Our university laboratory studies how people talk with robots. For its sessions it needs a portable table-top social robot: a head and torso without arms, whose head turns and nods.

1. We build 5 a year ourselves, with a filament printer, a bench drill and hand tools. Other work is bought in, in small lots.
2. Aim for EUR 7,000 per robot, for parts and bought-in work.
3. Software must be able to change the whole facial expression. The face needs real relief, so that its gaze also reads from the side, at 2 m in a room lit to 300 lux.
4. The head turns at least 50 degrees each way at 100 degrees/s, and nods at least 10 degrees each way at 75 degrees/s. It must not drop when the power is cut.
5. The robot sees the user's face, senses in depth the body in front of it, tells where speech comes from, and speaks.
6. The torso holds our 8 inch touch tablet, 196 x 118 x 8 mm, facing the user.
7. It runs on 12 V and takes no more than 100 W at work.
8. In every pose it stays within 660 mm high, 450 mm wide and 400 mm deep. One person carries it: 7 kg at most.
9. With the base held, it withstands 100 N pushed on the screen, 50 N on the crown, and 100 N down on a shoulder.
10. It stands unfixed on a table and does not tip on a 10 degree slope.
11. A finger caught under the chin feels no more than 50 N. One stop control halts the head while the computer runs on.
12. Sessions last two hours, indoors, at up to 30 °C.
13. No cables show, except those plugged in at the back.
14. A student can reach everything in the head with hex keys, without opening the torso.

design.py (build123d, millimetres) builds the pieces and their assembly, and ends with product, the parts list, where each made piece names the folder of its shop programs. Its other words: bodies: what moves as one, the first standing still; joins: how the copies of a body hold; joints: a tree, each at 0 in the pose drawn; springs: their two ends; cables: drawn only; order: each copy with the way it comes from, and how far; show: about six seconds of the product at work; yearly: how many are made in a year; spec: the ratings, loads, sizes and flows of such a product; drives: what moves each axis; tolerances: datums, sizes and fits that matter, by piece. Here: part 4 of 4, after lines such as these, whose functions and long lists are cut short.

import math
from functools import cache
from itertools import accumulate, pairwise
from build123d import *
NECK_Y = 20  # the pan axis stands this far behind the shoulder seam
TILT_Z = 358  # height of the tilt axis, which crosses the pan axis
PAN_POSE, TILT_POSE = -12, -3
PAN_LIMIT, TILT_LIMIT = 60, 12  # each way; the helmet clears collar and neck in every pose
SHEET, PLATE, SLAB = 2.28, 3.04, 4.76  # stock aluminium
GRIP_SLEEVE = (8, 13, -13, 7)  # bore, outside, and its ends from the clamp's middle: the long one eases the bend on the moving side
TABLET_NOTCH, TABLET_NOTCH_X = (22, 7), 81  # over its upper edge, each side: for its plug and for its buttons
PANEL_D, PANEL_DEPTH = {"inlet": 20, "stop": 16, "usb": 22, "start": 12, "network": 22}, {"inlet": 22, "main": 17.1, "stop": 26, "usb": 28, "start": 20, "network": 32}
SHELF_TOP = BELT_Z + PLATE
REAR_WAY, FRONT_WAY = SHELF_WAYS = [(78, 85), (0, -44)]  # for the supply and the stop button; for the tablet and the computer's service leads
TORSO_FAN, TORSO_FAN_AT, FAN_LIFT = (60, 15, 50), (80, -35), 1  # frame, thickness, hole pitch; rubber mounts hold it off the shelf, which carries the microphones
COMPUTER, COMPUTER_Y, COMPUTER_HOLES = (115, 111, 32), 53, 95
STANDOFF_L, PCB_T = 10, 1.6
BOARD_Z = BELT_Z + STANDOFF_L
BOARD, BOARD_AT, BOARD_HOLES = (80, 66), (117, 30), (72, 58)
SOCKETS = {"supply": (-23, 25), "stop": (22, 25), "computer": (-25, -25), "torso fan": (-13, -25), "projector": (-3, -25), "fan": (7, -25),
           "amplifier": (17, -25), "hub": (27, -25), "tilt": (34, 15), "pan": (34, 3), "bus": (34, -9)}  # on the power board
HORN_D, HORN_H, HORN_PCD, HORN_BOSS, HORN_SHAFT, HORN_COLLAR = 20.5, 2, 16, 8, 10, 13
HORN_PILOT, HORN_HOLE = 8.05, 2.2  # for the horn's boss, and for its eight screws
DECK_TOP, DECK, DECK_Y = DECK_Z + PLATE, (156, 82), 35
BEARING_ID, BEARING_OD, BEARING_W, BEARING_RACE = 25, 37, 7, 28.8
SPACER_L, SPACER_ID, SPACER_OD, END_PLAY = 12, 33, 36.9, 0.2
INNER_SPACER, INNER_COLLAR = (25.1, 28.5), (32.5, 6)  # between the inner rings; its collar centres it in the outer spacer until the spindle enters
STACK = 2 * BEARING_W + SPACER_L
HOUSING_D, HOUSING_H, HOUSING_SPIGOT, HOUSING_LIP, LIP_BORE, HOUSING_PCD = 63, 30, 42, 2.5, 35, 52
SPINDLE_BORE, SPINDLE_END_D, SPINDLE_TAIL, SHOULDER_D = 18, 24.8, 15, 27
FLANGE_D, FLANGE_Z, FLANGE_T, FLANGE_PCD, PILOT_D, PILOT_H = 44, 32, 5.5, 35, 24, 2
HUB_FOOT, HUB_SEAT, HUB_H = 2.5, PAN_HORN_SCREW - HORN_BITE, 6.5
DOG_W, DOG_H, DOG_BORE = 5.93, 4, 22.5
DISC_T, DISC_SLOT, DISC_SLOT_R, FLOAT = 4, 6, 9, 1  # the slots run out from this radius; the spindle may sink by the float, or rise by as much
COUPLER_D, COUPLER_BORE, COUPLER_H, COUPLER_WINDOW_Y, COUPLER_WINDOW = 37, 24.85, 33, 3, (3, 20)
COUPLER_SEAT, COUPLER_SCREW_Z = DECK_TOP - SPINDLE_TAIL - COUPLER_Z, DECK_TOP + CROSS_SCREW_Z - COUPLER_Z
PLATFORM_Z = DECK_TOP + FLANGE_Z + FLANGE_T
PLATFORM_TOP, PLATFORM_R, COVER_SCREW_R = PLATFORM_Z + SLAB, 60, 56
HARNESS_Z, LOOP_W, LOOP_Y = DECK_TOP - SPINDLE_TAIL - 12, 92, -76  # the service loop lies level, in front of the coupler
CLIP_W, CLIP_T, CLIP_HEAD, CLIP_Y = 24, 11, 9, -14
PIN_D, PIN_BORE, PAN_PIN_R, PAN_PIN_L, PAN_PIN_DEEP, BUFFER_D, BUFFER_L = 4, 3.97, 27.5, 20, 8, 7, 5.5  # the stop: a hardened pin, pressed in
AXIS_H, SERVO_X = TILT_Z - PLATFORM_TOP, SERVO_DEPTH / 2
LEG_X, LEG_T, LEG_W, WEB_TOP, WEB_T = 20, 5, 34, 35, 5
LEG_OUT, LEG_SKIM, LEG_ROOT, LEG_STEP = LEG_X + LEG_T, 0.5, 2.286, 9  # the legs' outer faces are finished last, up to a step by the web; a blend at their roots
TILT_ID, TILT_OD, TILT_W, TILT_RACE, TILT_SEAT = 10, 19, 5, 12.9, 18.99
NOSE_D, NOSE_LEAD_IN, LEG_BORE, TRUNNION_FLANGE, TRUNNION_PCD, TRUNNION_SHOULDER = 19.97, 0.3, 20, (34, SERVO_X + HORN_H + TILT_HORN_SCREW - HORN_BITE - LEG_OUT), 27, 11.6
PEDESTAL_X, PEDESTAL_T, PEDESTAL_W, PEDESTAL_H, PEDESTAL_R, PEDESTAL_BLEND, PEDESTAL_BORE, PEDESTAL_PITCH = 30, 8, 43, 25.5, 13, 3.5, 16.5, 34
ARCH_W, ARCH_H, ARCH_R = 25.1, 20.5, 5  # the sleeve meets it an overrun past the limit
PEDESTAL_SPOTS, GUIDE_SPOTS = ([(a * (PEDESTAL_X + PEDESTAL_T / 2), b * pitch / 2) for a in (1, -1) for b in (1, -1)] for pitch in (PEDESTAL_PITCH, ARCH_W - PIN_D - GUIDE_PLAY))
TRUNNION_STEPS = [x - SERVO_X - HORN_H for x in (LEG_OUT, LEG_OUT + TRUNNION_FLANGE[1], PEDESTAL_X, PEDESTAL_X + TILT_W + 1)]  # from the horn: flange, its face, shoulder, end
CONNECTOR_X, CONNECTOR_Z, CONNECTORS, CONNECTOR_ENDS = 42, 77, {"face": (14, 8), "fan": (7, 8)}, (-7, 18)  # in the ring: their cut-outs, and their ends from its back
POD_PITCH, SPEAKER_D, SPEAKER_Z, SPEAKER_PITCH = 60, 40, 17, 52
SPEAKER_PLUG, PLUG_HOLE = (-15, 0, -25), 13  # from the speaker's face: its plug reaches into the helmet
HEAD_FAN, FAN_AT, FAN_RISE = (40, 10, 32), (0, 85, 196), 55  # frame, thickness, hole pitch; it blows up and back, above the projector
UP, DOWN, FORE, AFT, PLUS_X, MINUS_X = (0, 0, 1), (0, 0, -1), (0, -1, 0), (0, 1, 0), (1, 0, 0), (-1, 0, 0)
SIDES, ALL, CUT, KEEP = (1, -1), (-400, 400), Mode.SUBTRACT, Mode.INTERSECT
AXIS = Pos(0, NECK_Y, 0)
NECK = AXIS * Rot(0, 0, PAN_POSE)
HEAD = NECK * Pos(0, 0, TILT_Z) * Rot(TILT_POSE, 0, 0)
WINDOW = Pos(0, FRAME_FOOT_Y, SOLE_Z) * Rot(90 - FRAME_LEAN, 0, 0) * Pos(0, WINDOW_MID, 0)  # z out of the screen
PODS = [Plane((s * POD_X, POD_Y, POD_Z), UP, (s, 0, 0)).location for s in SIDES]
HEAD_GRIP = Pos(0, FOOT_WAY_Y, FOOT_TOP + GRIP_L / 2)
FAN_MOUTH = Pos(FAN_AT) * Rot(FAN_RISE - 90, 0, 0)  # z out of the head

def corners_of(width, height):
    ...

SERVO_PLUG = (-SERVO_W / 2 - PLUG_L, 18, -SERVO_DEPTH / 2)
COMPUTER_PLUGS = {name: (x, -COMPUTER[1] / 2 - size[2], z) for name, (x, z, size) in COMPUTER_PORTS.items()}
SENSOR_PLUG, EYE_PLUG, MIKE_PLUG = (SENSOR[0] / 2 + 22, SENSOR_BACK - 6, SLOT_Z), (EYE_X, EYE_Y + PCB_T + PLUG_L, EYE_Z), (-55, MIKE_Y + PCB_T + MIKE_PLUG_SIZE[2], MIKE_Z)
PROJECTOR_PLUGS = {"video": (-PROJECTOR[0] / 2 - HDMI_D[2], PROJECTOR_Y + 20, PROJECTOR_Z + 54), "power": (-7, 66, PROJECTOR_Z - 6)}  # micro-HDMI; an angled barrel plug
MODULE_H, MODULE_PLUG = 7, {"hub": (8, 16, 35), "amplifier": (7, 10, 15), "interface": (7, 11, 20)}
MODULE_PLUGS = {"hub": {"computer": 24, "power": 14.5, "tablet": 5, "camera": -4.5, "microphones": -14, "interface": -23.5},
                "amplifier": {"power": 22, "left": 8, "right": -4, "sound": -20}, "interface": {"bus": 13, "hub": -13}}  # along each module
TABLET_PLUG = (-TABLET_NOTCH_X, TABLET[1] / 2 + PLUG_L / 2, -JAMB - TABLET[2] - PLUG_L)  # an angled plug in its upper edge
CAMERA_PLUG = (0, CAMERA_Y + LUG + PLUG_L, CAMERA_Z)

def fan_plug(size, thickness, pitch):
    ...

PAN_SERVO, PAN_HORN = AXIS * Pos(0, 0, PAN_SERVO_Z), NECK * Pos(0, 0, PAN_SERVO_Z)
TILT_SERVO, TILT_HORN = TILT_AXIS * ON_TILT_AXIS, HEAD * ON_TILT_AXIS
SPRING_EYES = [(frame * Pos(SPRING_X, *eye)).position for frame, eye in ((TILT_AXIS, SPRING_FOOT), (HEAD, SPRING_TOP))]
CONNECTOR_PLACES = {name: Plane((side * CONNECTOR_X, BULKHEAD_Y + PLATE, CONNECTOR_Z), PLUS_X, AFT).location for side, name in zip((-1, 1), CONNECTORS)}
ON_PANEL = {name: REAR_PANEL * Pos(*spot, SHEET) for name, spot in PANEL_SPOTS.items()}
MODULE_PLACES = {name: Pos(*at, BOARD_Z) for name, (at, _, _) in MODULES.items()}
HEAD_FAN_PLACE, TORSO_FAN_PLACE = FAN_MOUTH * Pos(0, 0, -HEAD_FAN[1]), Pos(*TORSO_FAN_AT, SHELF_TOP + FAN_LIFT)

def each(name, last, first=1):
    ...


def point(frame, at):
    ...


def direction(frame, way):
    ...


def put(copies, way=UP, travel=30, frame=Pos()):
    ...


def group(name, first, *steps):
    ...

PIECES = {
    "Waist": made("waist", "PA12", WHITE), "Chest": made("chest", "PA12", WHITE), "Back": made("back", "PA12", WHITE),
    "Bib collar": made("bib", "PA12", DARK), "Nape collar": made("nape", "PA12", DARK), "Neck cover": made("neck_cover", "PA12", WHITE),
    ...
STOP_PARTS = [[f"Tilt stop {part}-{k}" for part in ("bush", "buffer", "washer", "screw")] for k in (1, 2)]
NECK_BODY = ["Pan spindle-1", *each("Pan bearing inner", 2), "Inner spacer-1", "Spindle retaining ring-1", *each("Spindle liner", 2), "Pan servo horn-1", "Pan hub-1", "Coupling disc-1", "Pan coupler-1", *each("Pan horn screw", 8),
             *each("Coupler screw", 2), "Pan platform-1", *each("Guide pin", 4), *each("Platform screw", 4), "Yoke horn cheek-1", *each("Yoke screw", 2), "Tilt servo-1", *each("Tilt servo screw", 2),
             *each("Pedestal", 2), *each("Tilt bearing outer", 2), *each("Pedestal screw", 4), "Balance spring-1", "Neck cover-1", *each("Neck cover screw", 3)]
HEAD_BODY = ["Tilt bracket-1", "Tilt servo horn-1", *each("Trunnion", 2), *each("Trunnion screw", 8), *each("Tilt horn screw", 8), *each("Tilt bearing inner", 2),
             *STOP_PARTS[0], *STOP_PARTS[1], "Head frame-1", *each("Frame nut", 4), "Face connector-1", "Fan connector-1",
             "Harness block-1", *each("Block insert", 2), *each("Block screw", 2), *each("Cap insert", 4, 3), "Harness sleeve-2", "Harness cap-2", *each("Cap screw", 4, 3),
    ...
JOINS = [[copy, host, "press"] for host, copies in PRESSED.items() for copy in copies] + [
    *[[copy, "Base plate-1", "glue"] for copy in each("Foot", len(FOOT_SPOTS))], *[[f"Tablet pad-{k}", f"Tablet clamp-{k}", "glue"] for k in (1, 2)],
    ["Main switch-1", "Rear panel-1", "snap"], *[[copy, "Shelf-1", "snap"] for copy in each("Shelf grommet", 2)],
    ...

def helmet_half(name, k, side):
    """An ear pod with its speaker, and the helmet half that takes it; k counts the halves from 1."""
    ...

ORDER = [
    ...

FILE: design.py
    group("pan axis", "Pan housing-1", put(["Pan bearing outer-1", "Pan bearing inner-1"], UP, 40), put("Bearing spacer-1", UP, 40), put("Inner spacer-1", UP, 40),
          put(["Pan bearing outer-2", "Pan bearing inner-2"]), put("Housing retaining ring-1"), put("Pan spindle-1", UP, 60), put("Spindle retaining ring-1", DOWN),
          put("Spindle liner-1", DOWN, 15), put("Spindle liner-2", UP, 15), put("Pan stop pin-1"), put("Pan stop buffer-1"),
          put("Neck deck-1", DOWN), put(each("Housing screw", 4), DOWN), put(each("Servo spacer", 4), DOWN), put(each("Spacer screw", 4)),
          put("Pan coupler-1", DOWN), put("Coupler screw-1", AFT, 20, NECK), put("Coupler screw-2", FORE, 20, NECK), put("@pan drive", DOWN, 60), put(each("Servo plate screw", 4), DOWN),
          put("@clip", FORE), put(each("Clip screw", 2))),
    put("@pan axis", UP, 100), put(each("Deck screw", 4)),
    group("platform", "Pan platform-1", put(each("Guide pin", 4), UP, 15)), put("@platform"), put(each("Platform screw", 4)), put("Yoke horn cheek-1"), put(each("Yoke screw", 2), UP, 60),
    put("Harness sleeve-1", PLUS_X, 15), put("Harness cap-1", PLUS_X, 15), put(each("Cap screw", 2), PLUS_X, 20),
    *[group(f"pedestal {k}", f"Pedestal-{k}", put([f"Tilt bearing outer-{k}", f"Tilt bearing inner-{k}"], inward, 15, NECK)) for k, inward in ((1, MINUS_X), (2, PLUS_X))],
    group("tilt axis", "Tilt bracket-1", *[put(copy, outward, 25, NECK) for parts, outward in zip(STOP_PARTS, (PLUS_X, MINUS_X)) for copy in parts],
          put("Trunnion-1", PLUS_X, 20, NECK), put(each("Trunnion screw", 4), PLUS_X, 15, NECK),
          {"put": ["Tilt servo-1", "Tilt servo horn-1"], "path": [direction(NECK, (-2.5, 0, 0)), direction(NECK, (0, -60, 0))]}, put(each("Tilt horn screw", 8), PLUS_X, 20, NECK),
          put("Trunnion-2", MINUS_X, 20, NECK), put(each("Trunnion screw", 8, 5), MINUS_X, 15, NECK), put("@pedestal 1", PLUS_X, 20, NECK), put("@pedestal 2", MINUS_X, 20, NECK)),
    put("@tilt axis", UP, 70), put(each("Pedestal screw", 4), UP, 40), put(each("Tilt servo screw", 2), PLUS_X, 15, NECK), put("Balance spring-1", MINUS_X, 15, NECK),
    put("Neck cover-1", UP, 90), put(each("Neck cover screw", 3)),
    group("bib", "Bib collar-1", put(each("Collar insert", 4), AFT, 15)),
    group("chest", "Chest-1", put(each("Chest insert", 6), AFT, 15), put("@bib", FORE, 130), put(each("Collar screw", 4), AFT, 15)),
    put("@chest", FORE, 130), put(each("Chest screw", 2), AFT, 15),
    group("nape", "Nape collar-1", put(each("Collar insert", 6, 5), FORE, 15)),
    group("back", "Back-1", put("@nape", AFT, 130), put(each("Collar screw", 6, 5), FORE, 15)),
    put("@back", AFT, 130), put(each("Back screw", 4), AFT, 80),
    group("block", "Harness block-1", put(each("Block insert", 2), DOWN, 15, HEAD), put(each("Cap insert", 4, 3), FORE, 15, HEAD)),
    group("head frame", "Head frame-1", put(each("Frame nut", 4), DOWN, 10, HEAD), put("@block", UP, 15, HEAD), put(each("Block screw", 2), DOWN, 15, HEAD), put(["Face connector-1", "Fan connector-1"], AFT, 20, HEAD)),
    put("@head frame", UP, 30, HEAD), put(each("Frame screw", 4), UP, 30, HEAD),
    put("Harness sleeve-2", UP, 25, HEAD), put("Harness cap-2", UP, 20, HEAD), put(each("Cap screw", 4, 3), FORE, 20, HEAD),
    group("optics", "Projector cradle-1", put(each("Cradle insert", 2), UP, 15, HEAD), put("Projector-1", MINUS_X, 50, HEAD), put("Projector washer-1", PLUS_X, 10, HEAD), put("Projector screw-1", PLUS_X, 20, HEAD),
          put("Lens clamp-1", UP, 30, HEAD), put(each("Saddle screw", 2), UP, 20, HEAD), put("Fisheye lens-1", FORE, 50, HEAD),
          put("Lens clamp nut-1", MINUS_X, 10, HEAD), put("Lens clamp screw-1", PLUS_X, 25, HEAD)),
    put("@optics", FORE, 130, HEAD), put(each("Cradle screw", 4), UP, 170, HEAD),
    *helmet_half("Helmet left-1", 1, 1), *helmet_half("Helmet right-1", 2, -1),
    group("face", "Mask-1", put(each("Mask insert", 4), AFT, 15, HEAD), put("@half 1", PLUS_X, 90, HEAD), put(each("Mask screw", 2), AFT, 20, HEAD), put(each("Helmet dowel", 3), MINUS_X, 20, HEAD),
          put("@half 2", MINUS_X, 90, HEAD), put(each("Mask screw", 4, 3), AFT, 20, HEAD), put("Forehead camera-1", AFT, 20, HEAD), put(each("Camera screw", 2), AFT, 20, HEAD)),
    {"put": ["@face"], "path": [direction(HEAD, move) for move in ((0, -12, 0), (0, 0, 14), (0, -150, 0))]}, put(each("Helmet screw", 4), AFT, 20, HEAD),
    group("rear cover", "Rear head cover-1", *[put(copies, DOWN, 20, HEAD * FAN_MOUTH) for copies in (each("Fan insert", 4), "Head fan-1", each("Fan screw", 4))]),
    put("@rear cover", AFT, 120, HEAD), put(each("Rear cover screw", 4), AFT, 60, HEAD),
]

# ---------------------------------------------------------------- Cables
CABLE_BEND, CROSSING_Z, SPINDLE_TOP = 3.6, SHELF_TOP + COMPUTER[2] + 4, PLATFORM_Z + PILOT_H  # the bend radius is in diameters
HARNESS_BEND, BOW_R, BOW_ANGLE, BRAID_D, SHEATH, RED = 15, 22, 70, 9.4, "black rubber", "#a3221c rubber"
# The head's leads, all of high-flex cable, as they pack in the bundle: diameter, and place across and toward its top
LEADS = {"video": (3.6, 2, 1.7), "camera": (3, 2.4, -1.6), "left": (2.6, 0, -3.1), "fan": (2.6, -2.5, -1.9), "projector": (3, -2.7, 0.9), "tilt": (2.6, -0.8, 3), "right": (2.6, -0.2, -0.5)}
BOW = (BOW_R * (1 - math.cos(math.radians(BOW_ANGLE))), BOW_R * math.sin(math.radians(BOW_ANGLE)))  # half of the S behind the tilt servo: aft and up
BOW_WAY = (0, math.sin(math.radians(BOW_ANGLE)), math.cos(math.radians(BOW_ANGLE)))

# The bundle's middle: body, frame, point, heading, and the way its top looks. Only the two clamps grip it; between them it runs free, in a braided sleeve.
# The level loop takes the pan. The bow in the neck takes the nod: it flattens as the head looks down and swells as it looks up, 3 or more from servo and neck cover
HARNESS = [
    ("torso", AXIS, (LOOP_W, LOOP_Y + LOOP_W / 2, HARNESS_Z), FORE, UP), ("torso", AXIS, (LOOP_W / 2, LOOP_Y, HARNESS_Z), MINUS_X, UP),
    ("neck", NECK, (0, -HARNESS_BEND, HARNESS_Z), AFT, UP), ("neck", NECK, (0, 0, HARNESS_Z + HARNESS_BEND), UP, FORE), ("neck", NECK, (0, 0, SPINDLE_TOP), UP, FORE),
    ("neck", NECK, (0, BOW[0], SPINDLE_TOP + BOW[1]), BOW_WAY, (0, -BOW_WAY[2], BOW_WAY[1])), ("neck", NECK, (0, 2 * BOW[0], SPINDLE_TOP + 2 * BOW[1]), UP, FORE),
    ("head", HEAD * HEAD_GRIP, (0, 0, GRIP_SLEEVE[2]), UP, FORE),
]


def mark(body, at, way):
    return [body, [round(v, 2) for v in at], [round(v, 4) for v in way]]


def run(body, d, corners, frame=Pos()):
    """Points along straight runs, with every corner rounded."""
    corners = [Vector(point(frame, corner)) for corner in corners]
    ways = [(b - a).normalized() for a, b in pairwise(corners)]
    marks = [(corners[0], ways[0])]
    for corner, (before, after) in zip(corners[1:], pairwise(ways)):
        back = CABLE_BEND * d * math.tan(math.radians(before.get_angle(after)) / 2)
        marks += [(corner - before * back, before), (corner + after * back, after)]
    return [mark(body, at, way) for at, way in [*marks, (corners[-1], ways[-1])]]


def cable(d, *corners, finish=SHEATH):
    return {"d": d, "finish": finish, "through": run("torso", d, corners)}


def above(at, z):
    return (*at[:2], z)


def beside(at, x):
    return (x, *at[1:])


def ahead(at, y):
    return at[0], y, at[2]


def socket(name, aside=0):
    return BOARD_AT[0] + SOCKETS[name][0] + aside, BOARD_AT[1] + SOCKETS[name][1], BOARD_Z + PCB_T


def port(module, name):
    return point(MODULE_PLACES[module], (MODULE_PLUGS[module][name], 0, MODULE_H + MODULE_PLUG[module][2]))


def rise(at, z):
    """Straight up out of a socket."""
    return at, above(at, z)


def drop(at, z):
    """Straight down into a socket."""
    return above(at, z), at


def from_panel(name, y, aside=0):
    """From a terminal behind the rear panel, forward to y."""
    at = point(ON_PANEL[name], (aside, 0, -PANEL_DEPTH[name]))
    return at, ahead(at, y)


def from_computer(name, y):
    """From a plug in its front, forward to y."""
    at = point(Pos(0, COMPUTER_Y, SHELF_TOP), COMPUTER_PLUGS[name])
    return at, ahead(at, y)


def through_shelf(x, low, high, y=REAR_WAY[1] - 3):
    return (x, y, low), (x, y, high)


def in_bundle(marks, a=0, b=0):
    return [mark(body, point(frame, Vector(at) + Vector(top).cross(Vector(way)) * a + Vector(top) * b), direction(frame, way)) for body, frame, at, way, top in marks]


def in_harness(name, torso, rear, marks=HARNESS):
    """To the line of the torso's clamp at y = rear, and on in the bundle."""
    d, a, b = LEADS[name]
    clip = (LOOP_W + a, NECK_Y + CLIP_Y, HARNESS_Z + b)
    return run("torso", d, [*torso, ahead(clip, rear), clip]) + in_bundle(marks, a, b)


def to_head(name, torso, rear, top, *head):
    """On from the head's clamp: up to the height top, and by the given corners."""
    d, a, b = LEADS[name]
    return {"d": d, "finish": SHEATH, "through": in_harness(name, torso, rear) + run("head", d, [*rise(point(HEAD_GRIP, (-a, -b, 0)), top), *head], HEAD)}


def pole(name, end, aside, y):
    """From a connector's front (end 0) or rear (end 1), on to y."""
    at = point(CONNECTOR_PLACES[name], (aside, 0, CONNECTOR_ENDS[end]))
    return at, ahead(at, y)


def pigtail(d, *corners):
    return {"d": d, "finish": SHEATH, "through": run("head", d, corners, HEAD)}


def to_speaker(side):
    end = point(PODS[SIDES.index(side)] * Pos(0, 0, SPEAKER_Z), SPEAKER_PLUG)
    return beside(end, side * 42), end


PAN_PLUG, TILT_PLUG = point(PAN_SERVO, SERVO_PLUG), point(TILT_SERVO, SERVO_PLUG)
HEAD_FAN_END, TORSO_FAN_END = point(HEAD_FAN_PLACE, fan_plug(*HEAD_FAN)), point(TORSO_FAN_PLACE, fan_plug(*TORSO_FAN))

# Rails, all on the power board, from an outside adapter of 12 V 12.5 A by way of inlet, main switch, fuse F1 (15 A) and polarity switch Q1, Q2. They draw 8.1 A at work, 11 A at the peak:
#   12 V computer: F2, 3.3 A with depth sensor and chest camera on its USB ports, J3.  12 V torso fan: F3, 0.1 A, J4.  12 V projector and head fan: F4, 1.6 A, J5 and J6
#   12 V servos: F6, 4.6 A with both stalled, 1.7 A at their current limit, through the stop button on J2, which cuts both drives and nothing else
#   12 V amplifier: F5, 0.6 A, J8.  5 V: F5 and converter U1, 1.6 A of its 2 A, for the USB hub (J7), which feeds tablet, forehead camera, microphones and servo interface
# Pan motor and encoder: driver inside the servo, pan lead (J10).  Tilt motor and encoder: driver inside the servo, tilt lead (J9).  No brakes: the balance spring carries the head
# Both servos answer on one TTL bus: bus lead (J11), servo interface, hub, computer
# Projector: computer's HDMI port.  Speakers: amplifier's left and right outputs, from the computer's line output.  Both fans: always on
# Start button, USB socket and network socket: to the computer, which the button also shuts down before the main switch is turned off
CABLES = [
    cable(2.4, *from_panel("inlet", 78, 2), *from_panel("main", 78, -2.5)[::-1], finish=RED),  # inlet to main switch
    cable(2.4, *from_panel("main", 58, 2.5), (50, 58, 100), *through_shelf(76, 118, 186), *drop(socket("supply", 2.5), 186), finish=RED),  # main switch to board
    cable(2.4, *from_panel("inlet", 50, -2), (46, 50, 100), *through_shelf(70, 128, 192), *drop(socket("supply", -2.5), 192)),  # return
    cable(3.4, *from_panel("stop", 70), *through_shelf(83, 106, 182), *drop(socket("stop"), 182)),  # stop button, two cores
    cable(3.6, *from_panel("usb", 60), (-3, -50.5, 66), *from_computer("usb", -50.5)[::-1]),  # service socket
    cable(4, *from_panel("network", 60), (9, -47, 66), *from_computer("network", -47)[::-1]),  # network
    cable(2.4, *from_panel("start", 60), (-8, -41, 80), (-12, -41, 162), *from_computer("start", -28)[::-1]),  # start button, two cores
    cable(3.4, *rise(socket("computer"), 182), (66, -46, 180), *from_computer("power", -46)[::-1]),  # computer's supply
    cable(2.4, *rise(socket("torso fan"), 176), (128, -20, 172), beside(TORSO_FAN_END, 128), TORSO_FAN_END),  # torso fan
    cable(3.6, *from_computer("sensor", -56), (34, -58, 196), (86, -46, 190), beside(SENSOR_PLUG, 86), SENSOR_PLUG),  # depth sensor
    cable(3, *from_computer("camera", -56), (-50, -56, 186), (-66, -40, 186), ahead(EYE_PLUG, -40), EYE_PLUG),  # chest camera
    cable(3, *from_computer("hub", -50), (-42, -48, 213), *drop(port("hub", "computer"), 213)),  # hub to computer
    cable(3, MIKE_PLUG, ahead(MIKE_PLUG, -46), (-131, -16, 170), (-131, -16, 213), *drop(port("hub", "microphones"), 213)),  # microphones
    cable(2.4, *from_computer("sound", -39), (-80, -26, 164), (-150, -8, 182), (-150, 22, 192), *drop(port("amplifier", "sound"), 192)),  # sound
    cable(2.4, *rise(socket("hub"), CROSSING_Z), (120, 14, CROSSING_Z), (-70, 14, CROSSING_Z), (-86, 28, 211), *drop(port("hub", "power"), 211)),  # hub's supply
    cable(2.4, *rise(socket("amplifier"), CROSSING_Z - 6), (120, 34, CROSSING_Z - 4), (70, 34, CROSSING_Z), (-60, 34, CROSSING_Z), *drop(port("amplifier", "power"), 192)),  # amplifier's supply
    cable(3, *rise(port("hub", "interface"), 213), *drop(port("interface", "hub"), 213)),  # servo interface to hub
    cable(2.4, *rise(port("interface", "bus"), 198), (-70, 53, CROSSING_Z), (60, 50, CROSSING_Z), (90, 46, CROSSING_Z + 9), *drop(socket("bus"), CROSSING_Z + 14)),  # bus lead
    cable(2.6, PAN_PLUG, beside(PAN_PLUG, -34), (-34, 39, CROSSING_Z), (100, 39, CROSSING_Z), *drop(socket("pan"), CROSSING_Z + 4)),  # pan lead
    cable(3, point(WINDOW, TABLET_PLUG), (-TABLET_NOTCH_X, -66, 124), *through_shelf(-10, 120, 220, FRONT_WAY[1] - 5), *drop(port("hub", "tablet"), 220)),  # tablet
    {"d": LEADS["tilt"][0], "finish": SHEATH, "through": [*in_harness("tilt", [*rise(socket("tilt"), 212), (100, 54, 214), (74, 54, 226)], 54, HARNESS[:5]), mark("neck", TILT_PLUG, UP)]},  # tilt lead
    to_head("video", [*from_computer("video", -51), (44, -51, 208), (84, -14, 210), (122, 36, 206), (122, 40, HARNESS_Z + 2)], 40, 63,
            (-54, 28, 90), beside(PROJECTOR_PLUGS["video"], -54), PROJECTOR_PLUGS["video"]),  # video, in a slack loop from the clamp to its plug
    to_head("projector", [*rise(socket("projector"), 196), (76, 40, 210)], 40, 70, ahead(PROJECTOR_PLUGS["power"], 56), PROJECTOR_PLUGS["power"]),  # projector's supply
    to_head("fan", [*rise(socket("fan"), 214), (88, 26, 222)], 26, 60, (28, 30, 61), *pole("fan", 0, 0, 33)[::-1]),  # fan lead
    to_head("camera", [*rise(port("hub", "camera"), 226), (-90, 86, HARNESS_Z)], 86, 61, *pole("face", 0, 0, 34)[::-1]),  # forehead camera
    to_head("left", [*rise(port("amplifier", "left"), 212), (-82, 81, HARNESS_Z - 3)], 81, 60, *pole("face", 0, 4.5, 38)[::-1]),  # left speaker
    to_head("right", [*rise(port("amplifier", "right"), 220), (-84, 78, HARNESS_Z + 3)], 78, 67, (-16, 38, 70), (-30, 29, CONNECTOR_Z), *pole("face", 0, -4.5, 29)[::-1]),  # right speaker
    {"d": BRAID_D, "finish": "#2a2a2c plastic", "through": in_bundle(HARNESS)},  # the braided sleeve, which the tilt lead leaves above the spindle
    pigtail(3, *pole("face", 1, 0, 92), (-28, 92, 150), (-28, 20, 172), ahead(CAMERA_PLUG, -40), CAMERA_PLUG),  # the face's lead to its camera
    pigtail(2.6, *pole("face", 1, 4.5, 86), (-20, 76, 179), (-20, 38, 179), (36, 34, 179), *to_speaker(1)),  # to the left speaker, over the projector
    pigtail(2.6, *pole("face", 1, -4.5, 86), (-36, 86, 112), (-36, 36, 112), *to_speaker(-1)),  # to the right speaker
    pigtail(2.6, *pole("fan", 1, 0, 94), (40, 101, 165), (40, 81, 165), (40, 81, 92), (40, 60, 92), beside(HEAD_FAN_END, 38), HEAD_FAN_END),  # the fan's lead, folded: it reaches with the cover off
]

# ---------------------------------------------------------------- Limits of the sizes that locate
def round_fit(d, z, size, **more):
    """A round feature about a piece's z axis."""
    return {"at": [0, 0, z], "d": d, "size": size, **more}


def flat_fit(at, place):
    """A flat face, which may lie so far either way from where it is drawn."""
    return {"at": list(at), "place": place}


def limits(datum, *features):
    return {"general": "ISO 2768-mK", "datums": [list(at) for at in datum], "features": list(features)}


def flanks(z):
    return [flat_fit(((DOG_BORE + COUPLER_D) / 4, s * DOG_W / 2, z), 0.015) for s in SIDES]


LEG_SPOT = (0, WEB_TOP + TRUNNION_PCD / 2)  # (y, z) on a leg's outer face

TOLERANCES = {
    "Pan housing": limits([(0, HOUSING_PCD / 2, 0), (BEARING_OD / 2, 0, STACK / 2)], round_fit(BEARING_OD, STACK / 2, "JS7", ra=0.8), round_fit(HOUSING_SPIGOT, -1, "h9")),
    "Pan spindle": limits([((BEARING_ID + SHOULDER_D) / 4, 0, STACK), (BEARING_ID / 2, 0, STACK / 2)], round_fit(BEARING_ID, STACK / 2, "js6", ra=0.8),
                          round_fit(SPINDLE_END_D, -3, "h8"), round_fit(PILOT_D, FLANGE_Z + FLANGE_T + 1, "h9")),
    # The two spacers are a matched pair: they differ by 0.04 at most, within the bearings' axial play of 0.1
    "Bearing spacer": limits([((SPACER_ID + SPACER_OD) / 4, 0, 0)], flat_fit(((SPACER_ID + SPACER_OD) / 4, 0, SPACER_L), 0.02), round_fit(SPACER_OD, SPACER_L / 2, "h9")),
    "Inner spacer": limits([(sum(INNER_SPACER) / 4, 0, 0)], flat_fit((sum(INNER_SPACER) / 4, 0, SPACER_L), 0.02), round_fit(INNER_SPACER[0], SPACER_L / 2, "H9"), round_fit(INNER_COLLAR[0], SPACER_L / 2, "h9")),
    "Pan coupler": limits([(0, (DOG_BORE + COUPLER_BORE) / 4, COUPLER_SEAT)], round_fit(COUPLER_BORE, COUPLER_H - 2, "H8"), *flanks(-DOG_H / 2)),
    "Pan hub": limits([(HORN_PCD / 2, 0, 0)], round_fit(HORN_PILOT, HORN_H, "H8"), flat_fit((HORN_PCD / 2, 0, HUB_SEAT), 0.05), *flanks(HUB_H + DOG_H / 2)),
    "Coupling disc": limits([(0, 0, 0)], *[flat_fit((x, y, DISC_T / 2), 0.02) for a, b in corners_of((DOG_BORE + COUPLER_D) / 2, DISC_SLOT) for x, y in ((a, b), (b, a))]),
    "Pan platform": limits([(0, -PLATFORM_R / 2, SLAB)], *[{"at": [x, y, SLAB / 2], "d": PIN_BORE, "size": "H7", "position": 0.05} for x, y in GUIDE_SPOTS]),
    "Pedestal": limits([(PEDESTAL_W / 2 - 1, -AXIS_H, -PEDESTAL_T / 2)], round_fit(TILT_SEAT, -TILT_W / 2, "JS6", position=0.03, ra=0.8),
                       *[flat_fit((s * ARCH_W / 2, 2 - AXIS_H, -PEDESTAL_T / 2), 0.015) for s in SIDES]),
    "Tilt bracket": limits([(-LEG_OUT, *LEG_SPOT)], flat_fit((LEG_OUT, *LEG_SPOT), 0.02),
                           *[{"at": [s * (LEG_X + LEG_T / 2), 0, WEB_TOP], "d": LEG_BORE, "size": "H7", "position": 0.02} for s in SIDES]),
    "Trunnion": limits([(TRUNNION_PCD / 2, 0, TRUNNION_STEPS[0]), (NOSE_D / 2, 0, TRUNNION_STEPS[0] / 2)], round_fit(TILT_ID, TRUNNION_STEPS[2] + TILT_W / 2, "js6", position=0.02, ra=0.8),
                       round_fit(NOSE_D, TRUNNION_STEPS[0] / 2, "js7"), round_fit(HORN_PILOT, HORN_H, "H8", position=0.02), flat_fit((HORN_PCD / 2, 0, 0), 0.02), flat_fit((TRUNNION_PCD / 2, 0, TRUNNION_STEPS[1]), 0.03)),
}

product = {
    "name": "Rear-projected social robot bust",
    "yearly": 5,
    "pieces": PIECES,
    "bodies": {"torso": ["Waist-1"], "neck": NECK_BODY, "head": HEAD_BODY},
    "joins": JOINS,
    "joints": [
        {"name": "pan", "type": "hinge", "on": "torso", "moves": "neck", "at": [0, NECK_Y, DECK_TOP + STACK / 2], "axis": list(UP), "range": [-PAN_LIMIT - PAN_POSE, PAN_LIMIT - PAN_POSE]},
        {"name": "tilt", "type": "hinge", "on": "neck", "moves": "head", "at": [0, NECK_Y, TILT_Z], "axis": direction(NECK, PLUS_X), "range": [-TILT_LIMIT - TILT_POSE, TILT_LIMIT - TILT_POSE]},
    ],
    # The head's weight pulls it back with up to 0.65 N m; the spring leaves 0.04 of that, which the servo's gears hold without power
    "springs": [{"copy": "Balance spring-1", "from": ["neck", point(Pos(), SPRING_EYES[0])], "to": ["head", point(Pos(), SPRING_EYES[1])]}],
    # Rated torque is a fifth of stall; the servos run 276 deg/s unloaded. Their current limit is set to 1.5 N m, 25 N on a finger under the chin
    "drives": [{"joint": "pan", "by": ["Pan servo-1", "Pan servo horn-1"], "rated": 0.82, "peak": 4.1, "speed": 120, "brake": False},
               {"joint": "tilt", "by": ["Tilt servo-1", "Tilt servo horn-1"], "rated": 0.82, "peak": 4.1, "speed": 90, "brake": False}],
    "tolerances": TOLERANCES,
    "cables": CABLES,
    "order": ORDER,
    "show": [{"light": True, "seconds": 0.5}, {"move": {"pan": -42, "tilt": -4}, "seconds": 1}, {"move": {"pan": 56, "tilt": 0}, "seconds": 1.6}, {"move": {"pan": 12}, "seconds": 0.8},
             {"move": {"tilt": 13}, "seconds": 0.6}, {"move": {"tilt": -8}, "seconds": 0.7}, {"move": {"tilt": 9}, "seconds": 0.6}, {"move": {"pan": 0, "tilt": 0}, "seconds": 0.6}],
    "spec": {"grams": 6620, "size": [441, 390, 592], "volts": 12, "watts": 100,
             "loads": [{"on": "Tablet-1", "newtons": 100, "way": list(AFT)}, {"on": "Helmet left-1", "newtons": 50, "way": list(AFT), "at": [5, 25, 590]},
                       {"on": "Chest-1", "newtons": 100, "way": list(DOWN), "at": [150, -10, 288]}]},
}
